**Kick-off: benchtop microplate stacker with gripper**

Small screening labs have readers, washers and dispensers that take one microplate at a time, so someone stands there swapping plates. We will build a stacker that takes plates from one removable magazine, hands each to the host instrument, and collects them in a second magazine. Plan on 500 a year. It is a mid-priced instrument: cost matters, but a dropped plate costs the customer more.

- **Plates:** standard 127.76 x 85.48 mm, within 0.5 mm, 14.35 mm tall, with or without lids. Unlidded plates up to 20 mm must pass. Some leave only 1 mm above the flange to catch the next plate. Lidded plates reach the host bare and get their own lids back.
- **Capacity:** 25 bare or 20 lidded plates per magazine; a full stack weighs up to 2.5 kg.
- **Host:** its tray stands in front of us, 90 to 140 mm above the bench. A jammed machine may press on it with 80 N at most.
- **Space:** parked, 620 mm long, 230 mm wide and 700 mm high. The reach into the host is extra.
- **Mass:** 12.5 kg without plates.
- **Power and control:** a desk supply of up to 50 W; USB and RS232.
- **Power cut:** no stack or held plate may fall.
- **Use:** magazines lift out by hand, load from the top and can be locked in. The machine must notice a missed pick.
- **Surroundings:** 20 to 35 °C, occasional spills, wiping with 70% ethanol.

We have a general machine shop and assembly room, with regular suppliers for castings, mouldings, sheet work, extrusions, turned parts, printing, springs, finishing and electronics.

**Design reasoning**

**One plate from under 2.5 kg**

Three loads set the scale. A full stack is 25 N. A plate with its lid is about 1 N, so carrying it is about accuracy. The arm may press on the host, and I aim for 60 N there to stay below the 80 N allowed.

Width decides the layout. A magazine foot with room for its catches is about 154 x 102 mm. Side by side with their short sides across, two feet take 204 mm, and walls and locks add about 25 mm a side: over 250 mm against 230 allowed. So the magazines stand one behind the other, 117 mm apart, long side across.

I could pick from the top of the stack. That needs an arm stroke of 25 x 14.35 = 359 mm, and the arm would hang over the mouths that people load through. Taking the lowest plate needs only a short lift under each magazine. A carrier then brings the plate out to the front. It could run straight into the host, but tray heights differ by 50 mm, so a gripper on a short lifting arm makes the last move.

**Catching the stack without power**

Plain spring catches let plates rise into a stack, but cannot let one down. I use two pivoting dogs per magazine. The stack's weight acts inside their pivots and turns them shut, helped by a small spring, so a power cut changes nothing. Their blades are 0.8 mm thick for the 1 mm gap, and 124.7 mm apart. A nominal plate has a ledge of (127.76 - 124.7)/2 = 1.5 mm on each.

One cam shaft runs along each side past both magazines. It has two flats at right angles, mirrored between front and rear. A quarter turn one way opens the front dogs, the other way the rear, so two motors do the work of four. The blades swing out by nearly 3 mm.

A rising lid is too long to pass the shut blades, so the dogs must sometimes open under load. Each carries 12.5 N at up to 6.25 mm from its pivot, or 78 N mm. The cam meets the tail at least 7 mm below the pivot, so it pushes with 11 N at a radius of 4 mm: 45 N mm before friction. The 200 N mm geared motors have room for that.

Each lift is a U-shaped fork on a Tr8x2 screw and a ball guide. It travels 55 mm, from below the carrier to 3.5 mm above the dogs' blades. At 30% efficiency the 130 N mm motor gives 2π x 130 x 0.3 / 2 = 122 N. The screw locks itself.

**Lids**

The blades close under the skirt of the lowest plate's own lid. That plate leaves bare and its lid carries the stack. Next cycle the lid comes out under the following plate; the gripper takes that plate off and returns the lid to its owner. The price is height. Lid and plate together stand 9 + 14.35 = 23.35 mm, and the gate gives 25 mm above the nest floor.

**Carrier, arm and gripper**

The carrier moves 297 mm. A 2 mm screw would need 149 turns; a toothed belt at 32 mm a turn needs just over nine. Two nests, 90 mm apart, let one plate wait while another is exchanged. They measure 128.4 x 86.3 mm, with lead-ins.

The arm rides on a screw and ball guide on the front bulkhead, with 83 mm of travel. Pressing 60 N through the held plate's centre, 272 mm ahead of that bulkhead, makes 16 N m, exactly where the carrier's gate leaves two legs of 10 x 6 mm. I therefore let the side plates rise past the gate as straps, 6 mm thick and 10 mm deep. If load is shared by stiffness, each strap takes 6 N m, or 120 MPa at its tapped holes. With the press on the far finger alone it is 140 MPa, half the yield strength of 6061-T6, but about double that at the holes' edges, so the straps' life under repeated jams must be worked out.

The wrist turns 180 degrees on two 6801 bearings. Wires pass through its hollow spindle, and a pin in a groove stops it before they wind up. The bearings' centres are only 7 mm apart, so a full press through the plate's centre puts 60 x 80 / 7 = 690 N on each. On the far finger alone it would be 60 x 125 / 7 = 1070 N, which is about their whole static rating. The arm's guide block then sees 19 N m, also near its limit. Both stay open: before release the bearings must sit farther apart and the guide must be larger.

Springs close the jaws and an oval brass cam opens them, so a held plate survives a power cut. At plate width the springs give about 1.6 N/mm x 8.7 mm = 14 N. Toes of 1.2 mm reach under a plate in a nest.

**Making 500 a year**

Chassis plates are laser-cut 6061, then drilled and tapped in jigs; 6 mm takes M3 threads in the edges. Housing, forks, handles and locks are laser-cut and bent, with inside radii of one thickness. Magazine walls and the gripper body have constant sections, so they are sawn from 6063 extrusions and finished on the mill. Carriages, feet, beam and dogs are milled, which asks for rounded inside corners. The wrist hub is turned, with both bearing seats in one chucking.

Seats and jaws are acetal, which slides dry. One of each jaw's two rod bores is larger, so that the plastic can grow with temperature. The three large covers have bevels and a drum that bending would not give, so they are ABS mouldings with 2.5 mm walls and 1 degree of draft.

I buy the steppers, ball guides, belts, pulleys, bearings, couplings, switches and sockets. The control board stands behind the rear bulkhead, which shields it from the wells. Slots in the forks and base let spills run out.

**Putting it together**

The base takes the post, lift guides, motors and forks. Side plates and rear bulkhead follow, then seats and cam shafts, while they can still be reached. The front bulkhead closes the frame, and the spine slides in with its guide and motor. Then come carrier, rear panel and board. Gripper and wrist are built onto the beam aside and go on as one arm. Harnesses, housing, covers and locks follow. Magazines are built separately, with their dog gaps set by feeler.

**Check against the brief**

- **Plates:** not shown for the largest, 128.26 x 85.98 mm; the tightest passage, at the nests and feet, is 128.4 mm long and 86.3 mm wide. Of the 0.14 mm left, a polystyrene plate takes about 0.09 mm as it warms with the aluminium nest from 20 to 35 °C, so the machining tolerances must be added up. A 20 mm bare plate passes the 25 mm gate. The 0.8 mm blades fit the 1 mm gap with only 0.2 mm to spare, and they sink by about 1.4 mm as they swing in, so the lift must sink in step; to be tested.
- **Lids:** to be tested. If a lid lies against one side of the foot, its ledge on the other side falls to 0.45 mm. A lid under 126.55 mm long could drop, so the buyer must name the shortest. When the gripper takes a plate off a lid, it holds it by friction alone. Lidded plates can be only about 18 mm tall overall.
- **Capacity:** met. The 422 mm stack holds 29 bare or 25 lidded plates, and the lifts have force to spare for 2.5 kg.
- **Host tray:** met for height with 14.35 mm plates; a plate can be set down from 77 mm up, and swings in at up to 160 mm. Missed with 20 mm plates on the highest tray: their tops stand at 140 + 20 = 160 mm, and the empty fingers rise only to 159 mm. Before release both fingers must be 3 mm shorter, which clears such a plate by 2 mm, leaves 2 mm between it and the gripper body, and raises the lowest set-down to 80 mm. The host must draw its tray in while the carrier is out, because the carrier's end reaches about 19 mm into the tray plate's place; whether every host can is still to be asked.
- **Press on host:** about 60 N with the motor's current capped; to be tested. If the screw's efficiency is over 40% instead of 30%, that passes 80 N, so the cap must be set from measured force.
- **Space:** met, at 559 x 207 x 594 mm, or 622 mm high with a handle raised.
- **Mass:** met, at 11.3 kg.
- **Power and control:** met. The motors total 22.5 W and I allow 40 W at 24 V. Both sockets are fitted.
- **Power cut:** met for bare plates by weight, springs and self-locking screws: the smallest plate keeps a 0.7 mm ledge, and 14 N grips a plate of 1 N. Stacks on a lid depend on the ledge above.
- **Magazines:** met. They lift out by folding handles, load from the top and lock with a 14 mm slide.
- **Missed pick:** a reflective sensor over the gate looks at each nest; to be tested with clear plates.
- **Surroundings:** 20 to 35 °C isn't shown until the plates' fit in warm nests is settled. Nothing is sealed, so spills and wiping need a test.
- **Cost:** not costed.

One limit remains: the outer nest reaches only the front magazine. The rear one would need 385 mm of travel and a longer machine, so every plate for the rear stack must go through the inner nest.

design.py (build123d, millimetres) builds the pieces and their assembly, and ends with product, the parts list, where each made piece names the folder of its shop programs. Its other words: bodies: what moves as one, the first standing still; joins: how the copies of a body hold; joints: a tree, each at 0 in the pose drawn; stops: copies that meet at the end of a range; couples: gears, screws, belts and cables; followers: pushed along until they touch; springs: their two ends; order: each copy with the way it comes from, and how far; show: about six seconds of the product at work; yearly: how many are made in a year; spec: the ratings, loads, sizes and flows of such a product; harnesses: wires and cables with their ends, holds and runs, cut to length. Part 1 of 3:

FILE: design.py
"""Microplate stacker: two magazines over two lifts, a carrier, and a gripper on a swinging wrist."""
from math import asin, cos, degrees, radians, tan

from build123d import *


# SBS plate and lid (ANSI/SLAS 1 to 4), SBS nest
PLATE_L, PLATE_W, PLATE_H, FLANGE_H, PLATE_R = 127.76, 85.48, 14.35, 2.41, 3.18
LONGEST_BODY, LID_SKIRT, LID_TOP, STACKED = 124.5, 6.5, 2.5, 14
NEST_L, NEST_W, NEST_Z, NEST_YS = 128.4, 86.3, 130, (-91, -181)

# Housing and covers
FOOT_H, HOUSING_X, HOUSING_Y, HOUSING_Z, SHEET = 10, 80, 288, 155.5, 1.5
SOFFIT_Z, WING_Y, TAIL_Y, WING_ANGLE, SLIT_YS = 71, 312, 330, 30, (69.5, 71)
COVER_X, COVER_Z, FRONT_TOP, REAR_TOP, WALL, DRAFT = 87, 118, 360, 330, 2.5, 1
GATE_X, GATE_Z = 68.5, 155  # the opening that the carrier leaves by
PLUG_D, PLUGS = 16, ((-52, 288), (-28, 288))
SWITCH_Z, SOCKET_Y, JACK_X, USB_X, SERIAL_X = 28, 308, 56, -20, -50
USB_HOLES = [(10.5, 0), (-10.5, 0)]
JACK_POSTS, UNC4 = [(12.5, 0), (-12.5, 0)], (2.84, 0.635)  # D-sub 9, with 4-40 UNC posts

# Chassis
FLOOR_Z, PLATE_T, SIDE_TOP, FRONT_Y, REAR_Y, SILL_Z, SPINE_Z, POST_T = 14, 6, 134, 24, 264, 94.5, 109, 8
OUTER_X = HOUSING_X - SHEET
INNER_X, EDGE_X = OUTER_X - PLATE_T, OUTER_X - PLATE_T / 2
TOWER_Y, DECK_Z = FRONT_Y - PLATE_T, SPINE_Z + PLATE_T
BRACE_Y, BRACE_TOP, WINDOW_YS, DRAIN_XS, DRAIN_L, DRAIN_W = 34, 192, (92, 196), (30, 54), 64, 6
BOARD_L, BOARD_W, BOARD_T, BOARD_Z, BOARD_GAP = 132, 110, 1.6, 240, 5  # under the rear cover, out of reach of spills
BOARD_HOLES = [(0, -11), *[(u, v) for u in (-61, 61) for v in (-50, 50)]]
HEADERS = {"J1": (-49, -47), "J2": (44, -47), "J3": (24, -47), "J4": (-2, -47),
           "J5": (15, -11), "J6": (39, -11), "J7": (-30, -47), "J8": (-28, -11)}

# Magazines, about the middle of a stack
MAGAZINE_YS = (87, 204)
BORE_X, BORE_Y, WALL_X, WALL_Y, LIP_X, WEB, LIP_R, RUN_OUT = 64.6, 43.4, 70, 47.6, 55, 4, 12, 0.1
THROAT_X, THROAT_Y, THROAT_R, THROAT_EDGE = 64.2, 43.2, 3.2, 0.8  # the foot's bore, narrower than the walls' and chamfered
THROAT_RELIEF = 0.5  # for SBS corners down to R1.6
WALL_Z, WALL_TOP, SLOT_ZS, SLOT_L, SLOT_W = 175, 594, (261, 367, 473), 51, 9.5
FRAME_X, FRAME_Y, FRAME_TOP, SEAT_Z, SKIRT_X, SKIRT_Y, SKIRT_Z = 77, 51, 188, 158, 67.4, 44, 146
BOSS_X, BOSS_Y, STUD_Z = 81, 5, 169
HANDLE_Z, HANDLE_W, HANDLE_REACH, HANDLE_GAP, STRAP, SLEEVE = 556, 17, 65, 1, 2.5, 0.6
BAR_W, BAR_T, BAR_STEP = 18, 2, 15
BAR_Z = HANDLE_Z - HANDLE_W / 2 - SLEEVE - BAR_W / 2
DOG_X, DOG_Z, DOG_L, BLADE_T, STACK_Z = 68.6, 162, 54, 0.8, 172
BLADE_X = LONGEST_BODY / 2 + 0.1  # shut blades let every SBS plate sink between them
DOG_FACE, HEEL_X, HEEL_Z, DOG_GAP, DOG_SWING = 65.7, 77.5, 165.5, 0.8, 18
DOG_SPRING_X, DOG_SPRING_L, DOG_SPRING_D, DOG_WIRE = 68, 8, 3, 0.3
CAM_X, CAM_Z, CAM_D, CAM_FLAT, CAM_RELIEF, CAM_YS = 73, 151, 7.94, 0.6, 58, (35, 275.5)
CAM_SWING, CAM_FLAG_R, CAM_STOP_R, CAM_SPACER, COUPLING_L, COUPLING_HUB = 95, 14, 8, 23, 16, 5
PROBE_OUT = 1.35  # a cam's home switch stands out of the bulkhead, to 0.4 from its steel flag screw
SEAT_BAR_Z, SEAT_BORE, SEAT_PLAY, SEAT_LEAD = 143, 8.3, 0.2, 3

# Locks
LOCK_TRAVEL, LOCK_FRONT, LOCK_REAR, KNOB, CLINCH_SHANK = 14, (92, 77, 164.5), (99, 195, 155), (101, 154), 1.4

# Drives
GUIDE_H, LEAD, BELT_W, BELT_T, SMALL_R, LARGE_R = 10, 2, 6, 1.4, 4.4, 12.05  # MGN9 guides, Tr8x2, GT2
LIFT_MOTOR_H, NEMA11_H, NUT_FLANGE, NUT_BOSS, SHAFT_FLAT, PROBE_L = 23, 28, 3.5, 10, 0.5, 25
POST_Y = sum(MAGAZINE_YS) / 2
LIFT_RAIL_Y = POST_Y - POST_T / 2 - MAGAZINE_YS[0]
LIFT_NUT_Z, LIFT_BLOCK_Z, FORK_Z, FORK_TOP, FORK_X, FORK_T, LIFT_RANGE = 44.5, 34, 51, 122.5, 43, 2, (-2, 53)
FORK_Y, LIFT_FLAG_X, LIFT_HOME, ARM_HOME = 45, 18, 1, 5  # the switches read home up to 1, and from 5 on: clear of carrier and plates
BELT_X, BELT_Z, IDLER_Y, DRIVE_Y, BELT_FEED, BELT_PITCH = 20, 120, -5, 314, 32, 2
IDLER_SHIFT, IDLER_SLOT, IDLER_RECESS, IDLER_SEAT_Z, IDLER_WASHER, CLAMP_Y, CLAMP_L = 1.5, 3.2, 10, 113.5, 2, 7, 6.6
CARRIER_BLOCK_Y, FLAG_X, FLAG_YS, CARRIER_RANGE = 12, -20, (20, 28), (-1, 296)
BRIDGE_Z, BRIDGE_T, BRIDGE_Y = DECK_Z + GUIDE_H, 6, 11
ARM_SCREW, ARM_BLOCK_Z, SHELF_Z, ARM_FLAG_X, ARM_RANGE = (-34, -3.5), 264, 287, -44, (-75, 8)
WRIST_CENTRES, WRIST_BELT_Z, WRIST_MOTOR_Z, STOP_R = 71.6, 254, 260, 19

# Carrier, arm and gripper
RAIL_X, RAIL_Z, RAIL_TOP, RAIL_END = 49, 121, 132.5, -227
STRIP_EDGE, EAR_X, EAR_Y = 1.2, 40, -34
WRIST_Y, ARM_Y, ARM_W, ARM_Z, ARM_TOP, DRUM_D = -171, -35, 44, 236, 293, 57
BEAM_Z, BEAM_TOP, POSTS, POST_H = 237, 249, ((-7, -55), (7, -55), (0, -139)), 38
HUB_D, HUB_Z, HUB_TOP, HUB_FLAT, LINK_Z = 50, 215, 235.5, 21, 222
SPINDLE_D, SPINDLE_TOP, SPINDLE_BORE, SHOULDER_D, WRIST_NUT_Z, HOLLOW_Z = 12, 268, 7, 14.5, 264, 228
RELIEF_D, RELIEF_Z, RELIEF_W = 10.6, 262.3, 1.5  # under the thread M12 x 1
SPINDLE_FLAT, BEARING_D, SEAT_D = (WRIST_BELT_Z + 4, WRIST_BELT_Z + 9), 21, 11.99  # bearings 6801 slide on (g6)
BOX_X, BOX_Y, BOX_Z, BOX_TOP, BOX_WALL, BOX_COVER = 34, 41, 177, 230, 4, 2
ROD_X, ROD_Z, FINGER_Y, FINGER_Z, FINGER_HOLES = 24, 195, 45, 151, ((-6, 196), (-6, 186), (16, 186))
TOE, TOE_T = 1.2, 0.8
NOSE, NOSE_W, NOSE_H, NOSE_R, BRACKET_X, BRACKET_T = (5, 191), 30, 18, 2.5, 8.5, 2.5
OVAL_Z, OVAL_R, OVAL_PIN_D, JAW_TRAVEL, JAW_L, JAW_SPRING_Y, JAW_SPRING_Z = 211, 5, 2.5, 3.7, 27.5, 15, 208
JAW_SPRING_L, JAW_SPRING_D, JAW_WIRE = BOX_Y - BOX_WALL - JAW_SPRING_Y, 5.8, 0.8
WRIST_MOTOR_Y = WRIST_Y + WRIST_CENTRES

UP, DOWN, RIGHT, LEFT, BACK, FORE = (0, 0, 1), (0, 0, -1), (1, 0, 0), (-1, 0, 0), (0, 1, 0), (0, -1, 0)
SIDES, PRESS = (1, -1), 0.02
CUT = Mode.SUBTRACT
ON, UNDER = (Align.CENTER, Align.CENTER, Align.MIN), (Align.CENTER, Align.CENTER, Align.MAX)


def at(x, y, z, out=UP, x_dir=None):
    return Plane((x, y, z), x_dir=x_dir, z_dir=out).location


# Origins of the sub-assemblies
HERE, HALF_TURN = Location(), Rot(Z=180)
MAGAZINES = [Pos(Y=y) for y in MAGAZINE_YS]
FLANKS = [m * turn for m in MAGAZINES for turn in (HERE, HALF_TURN)]
LIFTS = [MAGAZINES[0], MAGAZINES[1] * HALF_TURN]
GRIPPER, WRIST = Pos(Y=NEST_YS[0]), Pos(Y=WRIST_Y)
JAWS = [GRIPPER, GRIPPER * HALF_TURN]
CAMS = [Pos(CAM_X, 0, CAM_Z), Pos(-CAM_X, 0, CAM_Z) * Rot(Y=180)]
CAM_MOTORS = [c * at(0, REAR_Y + PLATE_T + CAM_SPACER, 0, FORE, LEFT) for c in CAMS]
COUPLINGS = [c * at(0, CAM_YS[1] - COUPLING_HUB, 0, BACK, LEFT) for c in CAMS]
COUPLING_BORES = ((CAM_D, COUPLING_HUB / 2), (4, COUPLING_L - COUPLING_HUB / 2))
CAM_STOPS = [c * Rot(Y=s * (CAM_SWING + degrees(asin(3 / CAM_STOP_R)))) * at(-CAM_STOP_R, REAR_Y + PLATE_T, 0, FORE) for c in CAMS for s in SIDES]
BELT_MOTORS = [Pos(BELT_X, DRIVE_Y, SPINE_Z), at(0, WRIST_MOTOR_Y, WRIST_MOTOR_Z, DOWN, RIGHT)]
PULLEYS = [Pos(BELT_X, DRIVE_Y, BELT_Z), at(0, WRIST_MOTOR_Y, WRIST_BELT_Z, DOWN, RIGHT)]
ARM_MOTOR = at(*ARM_SCREW, SHELF_Z + POST_T, DOWN, RIGHT)
GRIP_MOTOR, OVAL_PIN = GRIPPER * at(BRACKET_X, 0, OVAL_Z, LEFT, UP), at(BRACKET_X - 0.5, -5.6, OVAL_Z, RIGHT)
BOARD = at(0, REAR_Y + PLATE_T + BOARD_GAP, BOARD_Z, BACK, LEFT)
SWITCH = at(0, HOUSING_Y, SWITCH_Z, BACK, RIGHT)
JACK, SERIAL_POSTS = at(JACK_X, SOCKET_Y, SOFFIT_Z, DOWN), [at(SERIAL_X + x, SOCKET_Y, SOFFIT_Z, DOWN) for x, _ in JACK_POSTS]
SENSORS = [*[at(-LIFT_FLAG_X, POST_Y - s * POST_T / 2, LIFT_NUT_Z + LIFT_HOME, (0, -s, 0), LEFT) for s in SIDES],
           at(FLAG_X, 316, DECK_Z, UP, LEFT), at(ARM_FLAG_X, TOWER_Y, BEAM_TOP + 12.5 + ARM_HOME, FORE, LEFT)]
# Proximity switches: at each cam's flag screw while all dogs are shut, and over the path of the wrist's stop pin
PROBES = [*[c * at(-CAM_FLAG_R, REAR_Y - PROBE_OUT, 0, BACK, UP) for c in CAMS], WRIST * Rot(Z=15) * Pos(0, -STOP_R, BEAM_Z + 4)]
PROBE_NUTS = [p * Pos(Z=z) for p, z in zip(PROBES, (PLATE_T + PROBE_OUT, PLATE_T + PROBE_OUT, BEAM_TOP - BEAM_Z - 4))]
# Both nests pass under it, in and out: it finds an empty stack, a missed pick and a nest that is still full
PLATE_SENSOR = at(32, TOWER_Y, GATE_Z + 12, FORE, RIGHT)
LOCK_PINS = [at(s * x, y, z, (s, 0, 0)) for s in SIDES for x, y, z in (LOCK_FRONT, LOCK_REAR)]
KNOBS = [at(s * (LOCK_FRONT[0] + SHEET), *KNOB, (s, 0, 0)) for s in SIDES]
HANDLE_PIN = at(WALL_X, 0, HANDLE_Z, RIGHT)

# Tie mounts: what each sticks on, and its place with x along the wires
TIES = {
    "inlet": ("Rear panel-1", at(56, HOUSING_Y - SHEET, 56, FORE, DOWN)),
    "floor": ("Base plate-1", at(24, 254, FLOOR_Z, UP, LEFT)),
    **{f"{name} tail": ("Rear panel-1", at(x, TAIL_Y - SHEET, 109, FORE, DOWN)) for name, x in (("power", 60), ("arm", 45), ("drive", -45), ("host", -60))},
    "soffit": ("Rear panel-1", at(42, 296, SOFFIT_Z + SHEET, UP, FORE)),
    **{f"{hand} {end}": (f"Side plate-{n}", at(s * INNER_X, y, 25, (-s, 0, 0), FORE))
       for hand, n, s, ys in (("right", 1, 1, (195, 70)), ("left", 2, -1, (230, 170))) for end, y in zip(("rear", "front"), ys)},
    "under gate": ("Front bulkhead-1", at(72, TOWER_Y, 101, FORE, UP)),
    "over gate": ("Front bulkhead-1", at(72, TOWER_Y, 163, FORE, UP)),
    "loop": ("Front bulkhead-1", at(50, TOWER_Y, 240, FORE, UP)),
    "right tower": ("Front bulkhead-1", at(64, TOWER_Y, 275, FORE, UP)),
    "top": ("Front bulkhead-1", at(25, TOWER_Y, 335, FORE, LEFT)),
    "left tower": ("Front bulkhead-1", at(-64, TOWER_Y, 300, FORE, DOWN)),
    "carriage": ("Arm carriage-1", at(13, -3, 272, RIGHT, DOWN)),
    "beam": ("Arm beam-1", at(0, -43, BEAM_TOP, UP, FORE)),
    "motor": ("Belt motor-2", at(4, WRIST_MOTOR_Y - 14, 278, FORE, LEFT)),
    "gripper": ("Gripper body-1", at(16, -114, BOX_TOP - BOX_WALL, DOWN, RIGHT)),
}


def square(u, v, across, along=None):
    """The four corners of a hole pattern."""
    return [(u + i * across / 2, v + j * (along or across) / 2) for i in SIDES for j in SIDES]


# Screws by what they hold: kind, seats of the heads, and the origins that repeat them
SCREWS = {
    "sides": ("Cap screw M3x10", [at(s * EDGE_X, y, FOOT_H, DOWN) for s in SIDES for y in (60, 228)]),
    "post": ("Cap screw M3x10", [at(x, POST_Y, FOOT_H, DOWN) for x in (-26, 18)]),
    "front bulkhead": ("Button screw M3x12", [at(s * EDGE_X, TOWER_Y, z, FORE) for s in SIDES for z in (34, 122, 148, 182)]),
    "rear bulkhead": ("Button screw M3x12", [at(s * EDGE_X, REAR_Y + PLATE_T, z, BACK) for s in SIDES for z in (34, 122)]),
    "spine": ("Button screw M3x12", [at(x, POST_Y, DECK_Z) for x in (-13, 20)]),
    "sills": ("Cap screw M3x20", [at(x, 0, SILL_Z, DOWN) for x in (-11, 20)], [Pos(Y=FRONT_Y - 3), Pos(Y=REAR_Y + 3)]),
    "board": ("Button screw M3x12", [BOARD * Pos(u, v, BOARD_T) for u, v in BOARD_HOLES]),
    "panel foot": ("Button screw M3x6", [at(s * 50, 277, FLOOR_Z + SHEET) for s in SIDES]),
    "panel top": ("Black screw M3x8", [at(x, TAIL_Y, SPINE_Z + 3, BACK) for x in (-29, -11)]),
    "usb": ("Button screw M2.5x4", [at(USB_X + x, SOCKET_Y, SOFFIT_Z, DOWN) for x, _ in USB_HOLES]),
    "housing": ("Black screw M3x8", [at(s * HOUSING_X, y, 128, (s, 0, 0)) for s in SIDES for y in (40, 61)]),
    "housing side": ("Black screw M3x8", [at(HOUSING_X, y, 22, RIGHT) for y in (84, 212)]),
    "front cover": ("Tapping screw 4.2x16", [at(s * 75, FRONT_Y, z, BACK) for s in SIDES for z in (200, 345)]),
    "rear cover": ("Tapping screw 4.2x16", [at(s * 73, REAR_Y, z, FORE) for s in SIDES for z in (227, 317)]),
    "lift sensors": ("Button screw M3x5", [s * Pos(10, 0, 1.5) for s in SENSORS[:2]]),
    "carrier sensor": ("Button screw M3x6", [SENSORS[2] * Pos(10, 0, 1.5)]),
    "arm sensor": ("Button screw M3x6", [SENSORS[3] * Pos(10, 0, 1.5)]),
    "plate sensor": ("Button screw M3x12", [PLATE_SENSOR * Pos(s * 5, 2, 7) for s in SIDES]),
    "lift motors": ("Cap screw M3x8", [at(x, y, FOOT_H, DOWN) for m in MAGAZINE_YS for x, y in square(0, m, 31)]),
    "lift rails": ("Cap screw M3x8", [o * at(0, LIFT_RAIL_Y - 3, z + k, FORE) for o, z in zip(LIFTS, (22, 42)) for k in (0, 60)]),
    "lift block": ("Cap screw M3x8", [at(x, LIFT_RAIL_Y - GUIDE_H - 5.5, z, FORE) for x, z in square(0, LIFT_BLOCK_Z, 15, 10)], LIFTS),
    "lift nut": ("Cap screw M3x12", [at(0, s * 8, FORK_Z + FORK_T) for s in SIDES], LIFTS),
    "fork": ("Cap screw M3x8", [at(0, 30, FORK_Z + FORK_T)], LIFTS),
    "carrier guide": ("Cap screw M3x8", [at(0, y, DECK_Z + 3) for y in (-1, 19, 119, 219, 319)]),
    "carrier motor": ("Button screw M2.5x10", [at(x, y, DECK_Z) for x, y in square(BELT_X, DRIVE_Y, 23)]),
    "bridge": ("Countersunk screw M3x8", [at(x, y, BRIDGE_Z + BRIDGE_T - 0.5) for x, y in square(0, CARRIER_BLOCK_Y, 15, 16)]),
    "idler": ("Button screw M3x25", [at(BELT_X, IDLER_Y, BELT_Z + 4.5)]),
    "belt clamp": ("Button screw M3x12", [at(BELT_X + 0.5, CLAMP_Y, BRIDGE_Z + BRIDGE_T)]),
    "rails": ("Button screw M3x25", [at(s * (NEST_L / 2 + SHEET), y, BRIDGE_Z + 3, (s, 0, 0)) for s in SIDES for y in (-5, 6)]),
    "ears": ("Button screw M3x16", [at(s * EAR_X, EAR_Y + 5, BRIDGE_Z + 3, (-s, 0, 0)) for s in SIDES]),
    "strips": ("Button screw M2.5x10", [at(s * (NEST_L / 2 + SHEET), y + k * 27, 125, (s, 0, 0)) for s in SIDES for y in NEST_YS for k in SIDES]),
    "pulley": ("Set screw M3x4", [at(6, 0, 7, RIGHT)], PULLEYS),
    "seat": ("Button screw M3x16", [at(EDGE_X, s * 31, SEAT_BAR_Z) for s in SIDES], FLANKS),
    "cam motor": ("Cap screw M2.5x30", [at(0, s * 14, -1.5, DOWN) for s in SIDES], CAM_MOTORS),
    "cam flag": ("Cap screw steel M3x16", [at(1.5 - CAM_FLAG_R, REAR_Y - 4.5, 0, LEFT)], CAMS),
    **{name: (f"Set screw M3x{length}", [at(d / 2 - SHAFT_FLAT + length, 0, z, RIGHT)], COUPLINGS)
       for name, length, (d, z) in zip(("shaft hub", "motor hub"), (4, 6), COUPLING_BORES)},
    "front blocks": ("Countersunk screw M3x20", [at(s * LOCK_FRONT[0], MAGAZINE_YS[0] + k * 8, 139, (s, 0, 0)) for s in SIDES for k in SIDES]),
    "rear blocks": ("Button screw M3x16", [at(s * INNER_X, y, 129, (-s, 0, 0)) for s in SIDES for y in (205, 250)]),
    "wall": ("Cap screw M3x8", [at(FRAME_X - 3, y, 181, RIGHT) for y in (-36, 0, 36)], FLANKS),
    "stud": ("Cap screw M4x5", [at(BOSS_X, 0, STUD_Z, RIGHT)], FLANKS),
    "dog": ("Set screw M4x8", [at(74.1, s * 17, HEEL_Z + DOG_GAP - 8, DOWN) for s in SIDES], FLANKS),
    "cross bar": ("Pan screw M4x6", [at(s * 61.5, -WALL_Y - BAR_T, BAR_Z, FORE) for s in SIDES], MAGAZINES),
    "arm guide": ("Cap screw M3x8", [at(0, TOWER_Y - 3, z, FORE) for z in (170, 230, 290)]),
    "arm block": ("Cap screw M3x16", [at(x, TOWER_Y - GUIDE_H - 13.5, z, FORE) for x, z in square(0, ARM_BLOCK_Z, 15, 16)]),
    "arm nut": ("Cap screw M3x16", [at(ARM_SCREW[0] + s * 8, ARM_SCREW[1], BEAM_TOP + 12.5) for s in SIDES]),
    "arm motor": ("Countersunk screw M3x12", [at(x, y, SHELF_Z, DOWN) for x, y in square(*ARM_SCREW, 31)]),
    "shelf": ("Button screw M3x12", [at(ARM_SCREW[0] + s * 9, FRONT_Y, SHELF_Z + POST_T / 2, BACK) for s in SIDES]),
    "beam": ("Cap screw M4x16", [at(0, y, BEAM_Z + 4.5, DOWN) for y in (-9, 2)]),
    "wrist motor": ("Cap screw M2.5x20", [at(x, y, WRIST_MOTOR_Z - 16.5, DOWN) for x, y in square(0, WRIST_MOTOR_Y, 23)]),
    "wrist pulley": ("Set screw M3x4", [at(0, WRIST_Y + 9.5, WRIST_BELT_Z + 7, BACK)]),
    "arm cover": ("Cap screw M3x8", [at(x, y, BEAM_TOP + POST_H + 2) for x, y in POSTS]),
    "link": ("Button screw M3x35", [at(s * 9, 11 - BOX_Y, LINK_Z, BACK) for s in SIDES], [GRIPPER]),
    "box covers": ("Black screw M3x8", [at(s * (BOX_X + BOX_COVER), k * 35, LINK_Z, (s, 0, 0)) for s in SIDES for k in SIDES], [GRIPPER]),
    "bracket": ("Button screw M2.5x8", [at(-28, s * 24, BOX_TOP) for s in SIDES], [GRIPPER]),
    "grip motor": ("Button screw M2.5x4", [at(BRACKET_X + 1.5, s * 14, OVAL_Z, RIGHT) for s in SIDES], [GRIPPER]),
    "grip cam": ("Set screw M3x3", [at(0, 0, OVAL_Z + 4.5)], [GRIPPER]),
    "finger": ("Cap screw M3x8", [at(x, -FINGER_Y - SHEET, z, FORE) for x, z in FINGER_HOLES], JAWS),
}
STANDARDS = {"Cap": "ISO4762", "Button": "ISO7380", "Black": "ISO7380", "Countersunk": "ISO10642", "Pan": "ISO7045",
             "Set": "ISO4026", "Tapping": "TAPPING"}
CLEARANCE = {2: 2.4, 2.5: 2.9, 3: 3.4, 4: 4.5, 4.2: 4.5}


def screw_size(kind):
    return [float(n) for n in kind.split()[-1].lstrip("M").split("x")]


def seats(group, origin=HERE):
    """Where the heads of a group of screws bear, as seen from an origin."""
    _, places, origins = (*SCREWS[group], [HERE])[:3]
    return [origin.inverse() * o * p for o in origins for p in places]


def bore(places, d, depth):
    with Locations(*places):
        Cylinder(d / 2, depth, align=UNDER, mode=CUT)


def clear(*groups, origin=HERE, sunk=0, play=0):
    """Clearance holes for groups of screws, counterbored if sunk."""
    for group in groups:
        kind = SCREWS[group][0]
        d, length = screw_size(kind)
        bore(seats(group, origin), CLEARANCE[d] + play, length)
        with Locations(*[seat * Pos(Z=sunk) for seat in seats(group, origin)]):
            if kind.startswith("Countersunk"):
                Cone(0, 3.4 + sunk, 3.4 + sunk, align=UNDER, mode=CUT)
            elif sunk:
                Cylinder(d + play / 2, sunk, align=UNDER, mode=CUT)


def tap(*groups, origin=HERE, past=2):
    """Tapped holes that end past the screws' tips."""
    for group in groups:
        d, length = screw_size(SCREWS[group][0])
        bore(seats(group, origin), d, length + past)


def level(z):
    return Plane.XY.offset(z)


def side(x):
    return Plane.YZ.offset(x)


def front(y):
    return Plane.XZ.offset(-y)


def block(xs, ys, zs, mode=Mode.ADD):
    with Locations((min(xs), min(ys), min(zs))):
        Box(*(abs(b - a) for a, b in (xs, ys, zs)), align=Align.MIN, mode=mode)


def outline(*corners, mode=Mode.ADD):
    """A polygon in the open sketch; a corner's third number is its radius."""
    face = Face(Wire.make_polygon([c[:2] for c in corners]))
    for u, v, r in (c for c in corners if len(c) == 3):
        face = face.fillet_2d(r, [face.vertices().sort_by_distance((u, v, 0))[0]])
    add(face, mode=mode)


def both_halves(*half):
    return [*half, *[(-c[0], *c[1:]) for c in reversed(half)]]


def bent(t, *line):
    """The section of a sheet along its middle line, with inside radii of one thickness."""
    ways = [(Vector(b) - Vector(a)).normalized() for a, b in zip(line, line[1:])]
    edges = {1: [], -1: []}
    for point, a, b in zip(line, ways[:1] + ways, ways + ways[-1:]):
        mitre, turn = Vector(UP).cross(a + b) * (t / 2 / (1 + a.dot(b))), a.cross(b).Z
        for s in SIDES:
            radius = [t if s * turn > 0 else 2 * t] if abs(turn) > 0.01 else []
            edges[s].append((*tuple(Vector(point) + mitre * s)[:2], *radius))
    outline(*edges[-1], *reversed(edges[1]))


def rounds(*steps, hole=0):
    """Cylinders (diameter, from, to) on the z axis."""
    for d, z0, z1 in steps:
        with Locations((0, 0, z0)):
            Cylinder(d / 2, z1 - z0, align=ON)
    if hole:
        Cylinder(hole / 2, 1000, mode=CUT)


# ---- Chassis

FEET = square(0, 144, 116, 224)


def make_base_plate():
    with BuildPart() as p:
        block((-OUTER_X, OUTER_X), (2, HOUSING_Y - 2), (FOOT_H, FLOOR_Z))
        fillet(p.edges().filter_by(Axis.Z), 2)
        with BuildSketch(level(FOOT_H)), Locations(*[(s * x, y) for s in SIDES for x in DRAIN_XS for y in MAGAZINE_YS]):
            SlotOverall(DRAIN_L, DRAIN_W, rotation=90)  # spills run out
        extrude(amount=FLOOR_Z - FOOT_H, mode=CUT)
        clear("sides", "post", "lift motors")
        tap("panel foot")
        bore([(x, y, FLOOR_Z) for x, y in FEET], 4, FLOOR_Z)
    return p.part


def make_side_plate():
    with BuildPart() as p:
        with BuildSketch(side(INNER_X)):  # its front end rises past the gate and braces the arm's tower
            outline((FRONT_Y, FLOOR_Z), (REAR_Y, FLOOR_Z), (REAR_Y, SIDE_TOP), (BRACE_Y, SIDE_TOP, 1), (BRACE_Y, BRACE_TOP - 5),
                    (BRACE_Y - 3, BRACE_TOP), (FRONT_Y, BRACE_TOP))
            with Locations(*[(y, 71) for y in WINDOW_YS]):
                RectangleRounded(86, 78, 8, mode=CUT)
        extrude(amount=PLATE_T)
        tap("front bulkhead", past=4)
        tap("sides", "rear bulkhead", "seat", "housing", "housing side")
        clear("rear blocks")
    return p.part


def bulkhead_outline(shoulder, top, gate_top):
    outline(*both_halves((62, SILL_Z, 6), (62, FLOOR_Z), (OUTER_X, FLOOR_Z), (OUTER_X, shoulder),
                         (COVER_X - 3, shoulder), (COVER_X - 3, top - 3, 2)))
    outline(*both_halves((GATE_X, SPINE_Z, 1), (GATE_X, gate_top, 1)), mode=CUT)


def make_front_bulkhead():
    with BuildPart() as p:
        with BuildSketch(front(FRONT_Y)):
            bulkhead_outline(HOUSING_Z + 6, FRONT_TOP, GATE_Z)
        extrude(amount=PLATE_T)
        clear("front bulkhead", "front cover", "shelf", "sills")
        tap("arm guide", "arm sensor", "plate sensor")
        bore([ARM_STOP * Pos(Z=PLATE_T)], 5 - PRESS, PLATE_T)
    return p.part


def make_rear_bulkhead():
    with BuildPart() as p:
        with BuildSketch(front(REAR_Y + PLATE_T)):
            bulkhead_outline(COVER_Z + 2, REAR_TOP, RAIL_TOP + 2)
            with Locations((CAM_X, CAM_Z), (-CAM_X, CAM_Z)):
                Circle(4.7, mode=CUT)
        extrude(amount=PLATE_T)
        clear("rear bulkhead", "rear cover", "sills")
        tap("cam motor", "board")
        bore([p * Pos(Z=PLATE_T) for p in CAM_STOPS], 3 - PRESS, PLATE_T)
        bore(PROBE_NUTS[:2], 5, PLATE_T)
    return p.part


def make_post():
    with BuildPart() as p:
        block((-34, 26), (POST_Y - POST_T / 2, POST_Y + POST_T / 2), (FLOOR_Z, SPINE_Z))
        tap("post", "spine")
        tap("lift rails", "lift sensors", past=5)
    return p.part


CARRIER_STOPS = [Pos(FLAG_X, y + end + k, SPINE_Z) for y, end, k in zip(FLAG_YS, CARRIER_RANGE, (-1.5, 1.5))]
ARM_STOP = at(-16, FRONT_Y, BEAM_TOP + ARM_RANGE[0] - 2.5, FORE)


def make_spine(slotted=True):
    with BuildPart() as p:
        with BuildSketch(level(SPINE_Z)):
            outline((-26, 2), (-6, 2), (-6, IDLER_Y - 9, 4), (27, IDLER_Y - 9, 4), (27, 286), (37, 296), (37, TAIL_Y - SHEET),
                    (-37, TAIL_Y - SHEET), (-37, 296), (-26, 286))
            with Locations((BELT_X, DRIVE_Y)):
                Circle(11.2, mode=CUT)  # NEMA 11
        extrude(amount=PLATE_T)
        if slotted:  # the idler shifts on a thick washer to tension the belt
            for width, z in ((IDLER_RECESS, IDLER_SEAT_Z), (IDLER_SLOT, SPINE_Z)):
                with BuildSketch(level(z)), Locations((BELT_X, IDLER_Y)):
                    SlotCenterToCenter(2 * IDLER_SHIFT, width, rotation=90)
                extrude(amount=PLATE_T, mode=CUT)
        clear("spine", "carrier motor")
        tap("sills", "carrier guide", "carrier sensor", "panel top")
        bore([s * Pos(Z=PLATE_T) for s in CARRIER_STOPS], 3 - PRESS, PLATE_T)
    return p.part


def wing_x(y):
    """The middle of the housing's sheet, where it turns in behind the overhang."""
    return HOUSING_X - SHEET / 2 - (y - WING_Y) * tan(radians(WING_ANGLE))


def housing_sheets():  # left and front in one, and the right side behind a seam
    x = wing_x(WING_Y)
    with BuildPart() as p:
        with BuildSketch(level(FOOT_H)):
            bent(SHEET, *both_halves((wing_x(TAIL_Y), TAIL_Y), (x, WING_Y), (x, SHEET / 2)))
        extrude(amount=HOUSING_Z - FOOT_H)
        across = (-COVER_X, COVER_X)
        block(across, (HOUSING_Y, 340), (0, SOFFIT_Z), CUT)
        block(across, (REAR_Y - 3, 340), (COVER_Z, HOUSING_Z), CUT)
        block(across, SLIT_YS, (112, HOUSING_Z), CUT)
        block((0, COVER_X), (SLIT_YS[0], SLIT_YS[0] + 0.4), (0, HOUSING_Z), CUT)
        block((-GATE_X, GATE_X), (0, SHEET), (DECK_Z + 1, HOUSING_Z), CUT)
        block((-7, 28), (0, SHEET), (SPINE_Z - 1, HOUSING_Z), CUT)
        clear("housing", "housing side", "front blocks", "rear blocks")
    return p.solids().sort_by(Axis.X)


def make_housing():
    return housing_sheets()[0]


def make_housing_side():
    return housing_sheets()[1]


def make_rear_panel():
    mid = SHEET / 2
    with BuildPart() as p:
        with BuildSketch(Plane.YZ):
            bent(SHEET, (REAR_Y + 7, FLOOR_Z + mid), (HOUSING_Y - mid, FLOOR_Z + mid), (HOUSING_Y - mid, SOFFIT_Z + mid),
                 (TAIL_Y - mid, SOFFIT_Z + mid), (TAIL_Y - mid, COVER_Z - 1.5))
        extrude(amount=OUTER_X - 0.3, both=True)
        with BuildSketch():
            narrow = wing_x(TAIL_Y) - 1.2
            outline(*both_halves((OUTER_X, REAR_Y), (OUTER_X, WING_Y - 3), (narrow, TAIL_Y - 4), (narrow, TAIL_Y)))
        extrude(amount=COVER_Z, mode=Mode.INTERSECT)
        with BuildSketch(level(SOFFIT_Z)):
            with Locations((JACK_X, SOCKET_Y)):
                Circle(4.1)
            with Locations((USB_X, SOCKET_Y)):
                Rectangle(14.2, 13.2)  # USB-B panel socket
            with Locations((SERIAL_X, SOCKET_Y)):
                outline(*both_halves((8.6, -5.7, 3), (10.6, 5.7, 3)))  # D-sub 9, mounted from behind
                with Locations(*JACK_POSTS):
                    Circle(1.55)
        extrude(amount=SHEET, mode=CUT)
        with Locations(SWITCH):
            Box(19.2, 12.9, 2 * SHEET, mode=CUT)
        clear("panel foot", "panel top", "usb")
    return p.part


# ---- Covers: each is its outer form less the same form one wall smaller

def front_form(inset=0):
    x, top, lean = COVER_X - inset, FRONT_TOP - inset, tan(radians(DRAFT))
    with BuildPart() as p:
        with BuildSketch(level(COVER_Z - inset)) as plan:
            with BuildLine():
                half = [(x, FRONT_Y), (x - 32 * lean, -8 + inset), (66 - inset, -11 + inset), (62 - inset, -28 + inset)]
                Polyline(*both_halves(*half[::-1]))
                ThreePointArc(half[-1], (0, -33.5 + inset), (-half[-1][0], half[-1][1]))
            make_face()
            fillet([v for v in plan.vertices() if v.Y < -20], 5 - inset)
            fillet([v for v in plan.vertices() if abs(abs(v.X) - half[2][0]) < 0.01], 2 + inset)
            fillet([v for v in plan.vertices() if abs(v.X) > 80 and v.Y < 0], 3 - inset)
        extrude(amount=FRONT_TOP)
        split(bisect_by=Plane((0, FRONT_Y, top), z_dir=(0, -lean, 1)), keep=Keep.BOTTOM)
        if not inset:
            fillet([e for e in p.faces().sort_by(Axis.Z)[-1].edges() if e.center().Y < FRONT_Y - 1], 1.5)
            with BuildSketch(front(FRONT_Y)):
                outline(*both_halves((100, 100), (100, COVER_Z), (71, COVER_Z), (71, 144), (63, GATE_Z), (15, GATE_Z), (15, ARM_TOP)))
            extrude(amount=60, taper=-DRAFT, mode=CUT)
    return p.part


def bosses(group, form):
    """Bosses for tapping screws, from the bulkhead to the cover's wall."""
    for seat in seats(group):
        end = Plane(seat * Rot(X=180) * Pos(Z=PLATE_T))
        add((Solid.make_cone(4.2, 4.6, 45, end) - Solid.make_cone(1.7, 1.3, 45, end)) & form)


def make_front_cover():
    with BuildPart() as p:
        add(front_form())
        add(hollow := front_form(WALL), mode=CUT)
        bosses("front cover", hollow)
    return p.part


def rear_form(inset=0):
    with BuildPart() as p:
        with BuildSketch(front(REAR_Y)):
            outline(*both_halves((COVER_X - inset, COVER_Z - 2 * inset), (COVER_X - inset, REAR_TOP - inset, 4.5 - inset)))
        extrude(amount=-(TAIL_Y + 1 - inset - REAR_Y), taper=DRAFT)
        with BuildSketch(Plane.YZ):
            outline((309 - inset, 340), (309 - inset, 181 - inset, 1 + inset), (340, 179 - inset), (340, 340))
        extrude(amount=100, both=True, mode=CUT)
        with BuildSketch():
            for s in SIDES:
                outline((s * (90 - inset), 311 - inset / 2), (s * 90, 335), (s * (76 - inset), 335 - inset / 2))
        extrude(amount=200, mode=CUT)
    return p.part


def make_rear_cover(drilled=True):
    with BuildPart() as p:
        add(rear_form())
        add(hollow := rear_form(WALL), mode=CUT)
        bosses("rear cover", hollow)
        if drilled:
            bore([(x, y, REAR_TOP) for x, y in PLUGS], PLUG_D, 5)
    return p.part


def arm_form(inset=0):
    x, top, lean = ARM_W / 2 - inset, ARM_TOP - inset, tan(radians(DRAFT))
    height = top - ARM_Z
    with BuildPart() as p:
        with BuildSketch(level(ARM_Z)):
            outline(*both_halves((x, WRIST_Y), (x, ARM_Y + 2 * inset)))
        extrude(amount=height, taper=DRAFT)
        for s in SIDES:  # bevels along the upper edges, running out toward the root
            for y, out in ((WRIST_Y, 0), (-80 + inset / 2, 0), (-70 + inset / 2, 10)):
                with BuildSketch(front(y)), Locations((s * (x + out - 0.1 * inset), ARM_TOP)):
                    outline((s * 1, -16), (s * 1, 2), (s * -7.5, 2))
            loft(ruled=True, mode=CUT)
        r = DRUM_D / 2 - inset
        with BuildSketch(front(WRIST_Y)):
            outline((0, ARM_Z), (r, ARM_Z), (r - (height + 2) * lean, top + 2, 0.5 if inset else 1.8), (0, top + 2))
        revolve(axis=Axis((0, WRIST_Y, 0), UP))
    return p.part


def make_arm_cover():
    with BuildPart() as p:
        add(arm_form())
        add(arm_form(WALL), mode=CUT)
        with Locations(*[(x, y, BEAM_TOP + POST_H) for x, y in POSTS]):
            Cone(4.8, 5, 4, align=ON)
        with Locations(*seats("arm cover")):
            Cone(3, 3.2, 5, align=ON, mode=CUT)
        clear("arm cover")
    return p.part


# ---- Lifts, about the lead screw

def make_lift_carriage():
    x, y = LIFT_FLAG_X, LIFT_RAIL_Y - GUIDE_H
    with BuildPart() as p:
        with BuildSketch(level(LIFT_NUT_Z)):  # with a flag for the home switch on each side
            outline(*both_halves((12, -13), (12, y - 15, 4), (x + 1, y - 8), (x + 1, y + 6.5), (x - 1, y + 6.5), (x - 1, y, 2.2)))
        extrude(amount=FORK_Z - LIFT_NUT_Z)
        block((-12, 12), (y - 5.5, y), (LIFT_BLOCK_Z - 9.5, FORK_Z))
        bore([(0, 0, FORK_Z)], 10.2, 12)
        clear("lift block", "lift nut", origin=LIFTS[0])
        tap("fork", origin=LIFTS[0], past=5)
    return p.part


def make_lift_fork():
    with BuildPart() as p:
        with BuildSketch(Plane.XZ):
            bent(FORK_T, *both_halves((FORK_X, FORK_TOP), (FORK_X, FORK_Z + FORK_T / 2)))
        extrude(amount=FORK_Y, both=True)
        with BuildSketch(level(FORK_Z)), Locations(*[(s * DRAIN_XS[0], 0) for s in SIDES]):
            SlotOverall(DRAIN_L, DRAIN_W, rotation=90)  # spills fall beside the motor
        extrude(amount=FORK_T, mode=CUT)
        bore([(0, 0, FORK_Z + FORK_T)], 10.2, FORK_T)  # the nut stands through it as a collar
        clear("lift nut", "fork", origin=LIFTS[0])
    return p.part


# ---- Carrier

def make_carrier_rail():
    with BuildPart() as p:
        with BuildSketch(side(RAIL_X)):
            outline((RAIL_END, RAIL_Z, 1), (BRIDGE_Y, RAIL_Z), (BRIDGE_Y, RAIL_TOP), (RAIL_END, RAIL_TOP))
            with Locations(*[(y, 0) for y in NEST_YS]):  # SBS nests with lead-ins
                outline(*both_halves((NEST_W / 2, NEST_Z), (NEST_W / 2, RAIL_TOP - 0.8), (NEST_W / 2 + 0.8, RAIL_TOP)), mode=CUT)
        extrude(amount=NEST_L / 2 - RAIL_X)
        clear("rails")
        tap("strips", "ears", past=9)
    return p.part


def make_rail_strip(s=1):  # the nests' side wall, with its lead-in
    x = NEST_L / 2
    with BuildPart() as p:
        block((s * x, s * (x + SHEET)), (RAIL_END, BRIDGE_Y), (RAIL_Z, RAIL_TOP))
        fillet(p.edges().filter_by(Axis.X), 1)
        with BuildSketch(front(BRIDGE_Y)):
            outline((s * x, RAIL_TOP - STRIP_EDGE), (s * (x + STRIP_EDGE), RAIL_TOP), (s * x, RAIL_TOP))
        extrude(amount=BRIDGE_Y - RAIL_END, mode=CUT)
        clear("rails", "strips")
    return p.part


def make_carrier_bridge():
    jaw = BELT_X + SMALL_R + BELT_T
    with BuildPart() as p:
        with BuildSketch(level(BRIDGE_Z)):
            outline((-RAIL_X, EAR_Y), (-EAR_X, EAR_Y), (-EAR_X, -10, 3.5), (BELT_X - 6, -10), (BELT_X - 6, 1, 3.5),
                    (BELT_X + 6, 1, 3.5), (BELT_X + 6, -10), (EAR_X, -10, 3.5), (EAR_X, EAR_Y),
                    (RAIL_X, EAR_Y), (RAIL_X, BRIDGE_Y), (12.5, BRIDGE_Y, 3.5), (12.5, FLAG_YS[1]), (-24, FLAG_YS[1]),
                    (-24, BRIDGE_Y, 3.5), (-RAIL_X, BRIDGE_Y))
        extrude(amount=BRIDGE_T)
        block((jaw, jaw + 5), (2 * CLAMP_Y - BRIDGE_Y, BRIDGE_Y), (BELT_Z - BELT_W / 2, BRIDGE_Z))  # backs the belt at its clamp
        block((FLAG_X - 1, FLAG_X + 1), FLAG_YS, (DECK_Z + 3.5, BRIDGE_Z))
        clear("bridge", sunk=0.5)
        clear("ears", "belt clamp")
        tap("rails")
    return p.part


def make_belt_clamp():  # four ribs lie between the teeth of the GT2 belt
    x, zs = BELT_X + SMALL_R - 0.1, (BELT_Z - BELT_W / 2, BRIDGE_Z)
    with BuildPart() as p:
        block((BELT_X - 3, x), (CLAMP_Y - CLAMP_L / 2, CLAMP_Y + CLAMP_L / 2), zs)
        with BuildSketch(side(x)), Locations((CLAMP_Y, sum(zs) / 2)), GridLocations(BELT_PITCH, 0, 4, 1):
            Rectangle(CLAMP_L - 3 * BELT_PITCH, zs[1] - zs[0])
        extrude(amount=0.7)
        tap("belt clamp")
    return p.part


# ---- Seats, cams and locks

def make_seat(flared=True):
    end, x, y = FRAME_Y + 1, SKIRT_X + SEAT_PLAY, SKIRT_Y + SEAT_PLAY
    with BuildPart() as p:
        block((66, OUTER_X - 0.1), (-end, end), (SIDE_TOP, SEAT_Z))
        for half, depth in ((38, OUTER_X), (y, x)):  # room for the dog, and the corners that locate the skirt
            with BuildSketch(Plane.YZ):
                outline(*both_halves((half, SEAT_BAR_Z, 2.8), (half, SEAT_Z)))
            extrude(amount=depth, mode=CUT)
        if flared:
            with BuildSketch(level(SEAT_Z)):
                RectangleRounded(2 * (x + SEAT_LEAD), 2 * (y + SEAT_LEAD), SEAT_LEAD + 0.5)
            extrude(amount=SEAT_LEAD + 0.3, dir=DOWN, taper=45, mode=CUT)
        bore([at(CAM_X, end, CAM_Z, BACK)], SEAT_BORE, 2 * end)
        clear("seat", origin=FLANKS[0])
        tap("front blocks", origin=FLANKS[0], past=7)
    return p.part


def make_cam_shaft():
    with BuildPart() as p:
        with BuildSketch(front(CAM_YS[1])):
            Circle(CAM_D / 2)
        extrude(amount=CAM_YS[1] - CAM_YS[0])
        for y, s in zip(MAGAZINE_YS, SIDES):  # a dog stays shut while either flat faces its tail
            ys = (y - CAM_RELIEF / 2, y + CAM_RELIEF / 2)
            block((-CAM_D, -CAM_FLAT), ys, (-CAM_D, CAM_D), CUT)
            block((-CAM_D, CAM_D), ys, (s * CAM_FLAT, s * CAM_D), CUT)
        block((-CAM_D, SHAFT_FLAT - CAM_D / 2), (CAM_YS[1] - COUPLING_HUB, CAM_YS[1]), (-CAM_D, CAM_D), CUT)
        tap("cam flag", origin=CAMS[0])
    return p.part


def make_front_lock_block(s=1):
    x, y, z = LOCK_FRONT
    with BuildPart() as p:
        with BuildSketch(side(s * HOUSING_X)):
            outline((y - 5, 134.5), (100, 134.5), (100, 148), (y + 4.5, 148, 3.5), (y + 4.5, z + 5.5), (y - 5, z + 5.5))
        extrude(amount=s * (x - HOUSING_X))
        block((s * HOUSING_X, s * (BOSS_X + SEAT_LEAD + 0.5)), (y - 5, y + 5), (HOUSING_Z, z + 6), CUT)  # lets a magazine find its seat
        clear("front blocks")
        bore(LOCK_PINS, 4, x - HOUSING_X)
    return p.part


def make_rear_lock_block(s=1):
    x, y, z = LOCK_REAR
    with BuildPart() as p:
        with BuildSketch(side(s * HOUSING_X)):
            outline((y - 5, 122), (260, 122), (260, 139), (y + 20, 139, 3.5), (y + 20, z + 6), (y - 5, z + 6))
        extrude(amount=s * (x - HOUSING_X))
        block((s * HOUSING_X, s * (BOSS_X + 1)), (y - 5, y + 20), (HOUSING_Z, z + 6), CUT)
        tap("rear blocks")
        bore(LOCK_PINS, 4, 8)
    return p.part


def make_lock_slide(s=1):
    near, far = LOCK_FRONT[0] + SHEET / 2, LOCK_REAR[0] + SHEET / 2
    top, hook = 170, STUD_Z + 4.5 + SHEET / 2
    with BuildPart() as p:
        with BuildSketch():
            bent(SHEET, (s * near, 71), (s * near, 127), (s * far, 136), (s * far, 231))
        extrude(amount=top)
        with BuildSketch(Plane.YZ):
            outline((71, 135, 2), (104, 135), (112, 143), (231, 143, 2), (231, top), (171, top), (168, 164),
                    (123, 164), (121, top), (71, top, 2))
            with Locations(*[(y + LOCK_TRAVEL / 2, z) for _, y, z in (LOCK_FRONT, LOCK_REAR)]):
                SlotOverall(LOCK_TRAVEL + 5.1, 5.3, mode=CUT)
        extrude(amount=s * 110, mode=Mode.INTERSECT)
        for x, y0, y1 in ((near, 97, 121), (far, 214, 231)):  # flanges that pass over the magazines' studs
            with BuildSketch(front(y1)):
                bent(SHEET, (s * x, top), (s * x, hook), (s * (BOSS_X + 1), hook))
            extrude(amount=y1 - y0)
        bore(KNOBS, 5.4, SHEET)
    return p.part


# ---- Magazine

WALL_SECTION = [(x, -y, *r) for y, x, *r in both_halves(
    (30, WALL_X - WEB, 8), (39, BORE_X, 8), (BORE_Y, BORE_X, 0.5),
    (BORE_Y, LIP_X, 0.8), (WALL_Y, LIP_X, 0.8), (WALL_Y, WALL_X, 4))]


def make_magazine_wall():
    with BuildPart() as p:
        with BuildSketch(level(WALL_Z)):
            outline(*WALL_SECTION)
        extrude(amount=WALL_TOP - WALL_Z)
        with BuildSketch(front(FRAME_Y)):
            x, z = LIP_X - RUN_OUT, WALL_TOP + RUN_OUT
            outline((0, z - 20), (x, z - 20), (x, z, LIP_R), (FRAME_X, z), (0, z + 20))
        extrude(amount=2 * FRAME_Y, mode=CUT)
        with BuildSketch(side(LIP_X)), Locations(*[(0, z) for z in SLOT_ZS]):
            SlotOverall(SLOT_L, SLOT_W, rotation=90)
        extrude(amount=WALL_X - LIP_X, mode=CUT)
        tap("wall", "cross bar", origin=FLANKS[0])
        tap("cross bar", origin=FLANKS[1])
        bore([HANDLE_PIN], 4, 6)
    return p.part


# Lead-ins under the foot, for a rising plate: middle and end of each V, and its face
LEAD_IN_W = 5
LEAD_INS = [*[((s * (THROAT_X - 1.3), 0), (s * (THROAT_X - 1.3), FRAME_Y), SKIRT_Z) for s in SIDES],
            *[((0, s * (THROAT_Y - 1)), (60, s * (THROAT_Y - 1)), SEAT_Z) for s in SIDES]]

def make_magazine_foot():
    with BuildPart() as p:
        with BuildSketch(level(SEAT_Z)):
            RectangleRounded(2 * FRAME_X, 2 * FRAME_Y, 2)
        extrude(amount=FRAME_TOP - SEAT_Z)
        block((-BOSS_X, BOSS_X), (-BOSS_Y, BOSS_Y), (SEAT_Z, WALL_Z))
        fillet([e for e in p.edges().filter_by(Axis.Z) if abs(e.center().Y) < 6 and abs(e.center().X) < FRAME_X + 1], 3.5)
        block((-SKIRT_X, SKIRT_X), (-SKIRT_Y, SKIRT_Y), (SKIRT_Z, SEAT_Z))
        block((-THROAT_X, THROAT_X), (-FRAME_Y, FRAME_Y), (SKIRT_Z, SEAT_Z), CUT)
        with BuildSketch(level(WALL_Z)):
            RectangleRounded(2 * WALL_X, 2 * WALL_Y + 0.4, 3.5)
        extrude(amount=FRAME_TOP - WALL_Z, mode=CUT)
        with BuildSketch(level(SKIRT_Z)):
            RectangleRounded(2 * THROAT_X, 2 * THROAT_Y, THROAT_R)  # passes an SBS plate
            RectangleRounded(146, DOG_L + 8, 3.5)
            with Locations(*square(0, 0, *(2 * (half - THROAT_R + THROAT_RELIEF) for half in (THROAT_X, THROAT_Y)))):
                Circle(THROAT_R)
            with Locations((FORK_X, 0), (-FORK_X, 0)):
                SlotOverall(2 * FORK_Y + 2.5, 7, rotation=90)  # passes the fork
        extrude(amount=WALL_Z - SKIRT_Z, mode=CUT)
        with BuildSketch(level(WALL_Z)):
            RectangleRounded(2 * (THROAT_X + THROAT_EDGE), 2 * (THROAT_Y + THROAT_EDGE), THROAT_R + THROAT_EDGE)
        extrude(amount=1.5, dir=DOWN, taper=45, mode=CUT)
        for middle, end, z in LEAD_INS:
            with BuildSketch(level(z)):
                SlotCenterPoint(middle, end, LEAD_IN_W)
            extrude(amount=2, taper=45, mode=CUT)
        for s in SIDES:  # windows for the dogs' heels, and their pin holes
            block((-BOSS_X, BOSS_X), (s * BOSS_Y, s * (DOG_L / 2 + 4)), (SEAT_Z, HEEL_Z + DOG_GAP), CUT)
            bore([at(s * DOG_X, FRAME_Y, DOG_Z, BACK)], 3 - PRESS, 2 * FRAME_Y)
        clear("wall", origin=MAGAZINES[0], sunk=4)
        tap("stud", origin=MAGAZINES[0], past=4)
    return p.part


# The blades never part a plate from the lid that it stands on. They close in the gap over the lowest plate's flange,
# under the next bare plate or under that plate's own lid. The plate leaves bare, and its lid bears the stack.
# The lid comes out under the next plate; the gripper takes that plate off it, and sets the lid back on its own.
def make_dog():
    tail, tip, low = CAM_X - CAM_FLAT - 0.4, CAM_Z - 3.5, SEAT_Z + 0.5
    with BuildPart() as p:
        with BuildSketch(Plane.XZ):
            outline((BLADE_X, STACK_Z), (BLADE_X, STACK_Z - BLADE_T), (DOG_FACE, STACK_Z - BLADE_T), (DOG_FACE, low),
                    (tail - 2.5, low), (tail - 2.5, tip), (tail, tip), (tail, low), (HEEL_X, low),
                    (HEEL_X, HEEL_Z), (DOG_SPRING_X + 1, HEEL_Z), (DOG_SPRING_X + 1, STACK_Z))
        extrude(amount=DOG_L / 2, both=True)
        block((tail, HEEL_X), (-BOSS_Y - 0.3, BOSS_Y + 0.3), (low, HEEL_Z), CUT)
        bore([at(DOG_X, s * DOG_L / 2, DOG_Z, (0, s, 0)) for s in SIDES], 3.1, 9)
        bore([at(DOG_SPRING_X + 1, 0, STUD_Z, RIGHT)], 3.5, 1)
        tap("dog", origin=FLANKS[0], past=0)
    return p.part


def make_handle():
    x = WALL_X + HANDLE_GAP + 0.2 + STRAP / 2
    with BuildPart() as p:
        with BuildSketch(level(HANDLE_Z)):
            bent(STRAP, *both_halves((x, HANDLE_W / 2), (x, STRAP / 2 - HANDLE_REACH)))
        extrude(amount=HANDLE_W / 2, both=True)
        fillet(p.edges().filter_by(Axis.X).group_by(Axis.Y)[-1], 8)
        bore([at(FRAME_X, 0, HANDLE_Z, RIGHT)], 5.2, 2 * FRAME_X)
    return p.part


def make_cross_bar():
    y = -WALL_Y - BAR_T / 2
    with BuildPart() as p:
        with BuildSketch(level(BAR_Z)):
            bent(BAR_T, *both_halves((WALL_X, y), (51, y), (46, y - BAR_STEP)))
        extrude(amount=BAR_W / 2, both=True)
        fillet([e for e in p.edges().filter_by(Axis.Y) if abs(e.center().X) > WALL_X - 1], 8)
        clear("cross bar", origin=MAGAZINES[0])
    return p.part


# ---- Arm and wrist

def make_motor_shelf():
    x, y = ARM_SCREW
    with BuildPart() as p:
        with BuildSketch(level(SHELF_Z)), Locations((x, y)):
            Rectangle(44, 2 * (TOWER_Y - y))
            Circle(11.2, mode=CUT)  # NEMA 17
        extrude(amount=POST_T)
        clear("arm motor")
        tap("shelf")
    return p.part


def make_arm_carriage():
    back = TOWER_Y - GUIDE_H
    with BuildPart() as p:
        block((-20, 13), (-14, back), (BEAM_TOP, SHELF_Z - ARM_RANGE[1]))
        with BuildSketch(level(BEAM_TOP)):  # the nut's ear, with the flag for the home switch
            outline((-48, -14), (0, -14), (0, back), (ARM_FLAG_X + 12, back), (ARM_FLAG_X + 8, back - 4, 3.2), (ARM_FLAG_X + 1, back - 4, 3.2),
                    (ARM_FLAG_X + 1, back + 6.5), (ARM_FLAG_X - 1, back + 6.5), (ARM_FLAG_X - 1, back - 3, 3.2), (-48, back - 6))
        extrude(amount=12.5)
        bore([(*ARM_SCREW, SHELF_Z)], 10.2, 40)
        clear("arm nut")
        clear("arm block", sunk=10)
        tap("beam")
    return p.part


def make_arm_beam():
    with BuildPart() as p:
        with BuildSketch(level(BEAM_Z)) as plan:
            outline(*both_halves((12, TOWER_Y - GUIDE_H), (12, ARM_Y - 2, 3.5), (18.5, ARM_Y - 2), (18.5, WRIST_Y)))
            with Locations((0, WRIST_Y)):
                Circle(HUB_D / 2)
            fillet([v for v in plan.vertices() if WRIST_Y + 5 < v.Y < WRIST_Y + 25], 6)
        extrude(amount=BEAM_TOP - BEAM_Z)
        bore([(0, WRIST_Y, BEAM_TOP), (0, WRIST_MOTOR_Y, BEAM_TOP)], 19, 12)
        bore([at(0, WRIST_Y, BEAM_TOP), at(0, WRIST_Y, BEAM_Z, DOWN)], BEARING_D - PRESS / 2, 5)  # bearings 6801
        with BuildSketch(level(BEAM_Z)):  # the stop pin's groove
            with BuildLine(mode=Mode.PRIVATE):
                arc = CenterArc((0, WRIST_Y), STOP_R, -89.2, 178.4)
            SlotArc(arc, 4.6)
        extrude(amount=4, mode=CUT)
        clear("beam", sunk=7)
        clear("wrist motor", sunk=7, play=0.6)  # the motor shifts to tension the belt
        bore([(x, y, BEAM_TOP) for x, y in POSTS], 3, 12)
        bore(PROBE_NUTS[2:], 5, 12)
    return p.part


def make_wrist_hub():
    with BuildPart() as p:
        rounds((HUB_D, HUB_Z, HUB_TOP), (SHOULDER_D, HUB_TOP, BEAM_Z), (SEAT_D, BEAM_Z, RELIEF_Z),
               (RELIEF_D, RELIEF_Z, RELIEF_Z + RELIEF_W), (SPINDLE_D, RELIEF_Z + RELIEF_W, SPINDLE_TOP), hole=SPINDLE_BORE)
        for end, size in ((0, 1), (-1, 0.5)):
            chamfer(p.faces().sort_by(Axis.Z)[end].outer_wire().edges(), size)
        bore([at(0, 0, HUB_Z, DOWN)], PLUG_D, HOLLOW_Z - HUB_Z)
        block((-HUB_D, HUB_D), (HUB_FLAT, HUB_D), (HUB_Z, HUB_TOP), CUT)
        block((-HUB_D, HUB_D), (SPINDLE_D / 2 - 0.5, HUB_D), SPINDLE_FLAT, CUT)
        bore([at(0, HUB_FLAT, LINK_Z, BACK)], 6, HUB_FLAT)
        bore([(0, -STOP_R, HUB_TOP)], 4 - PRESS, 8.5)
        tap("link", origin=WRIST)
    return p.part


# ---- Gripper, about the middle of the plate

def make_wrist_link():
    with BuildPart() as p:
        block((-13, 13), (WRIST_Y + HUB_FLAT - NEST_YS[0], -BOX_Y), (LINK_Z - 7, LINK_Z + 7))
        bore([at(0, -BOX_Y, LINK_Z, BACK)], 6, 20)
        clear("link", origin=GRIPPER)
    return p.part


BOX_SECTION = both_halves((BOX_Y, BOX_Z, 1), (BOX_Y, BOX_TOP, 3))
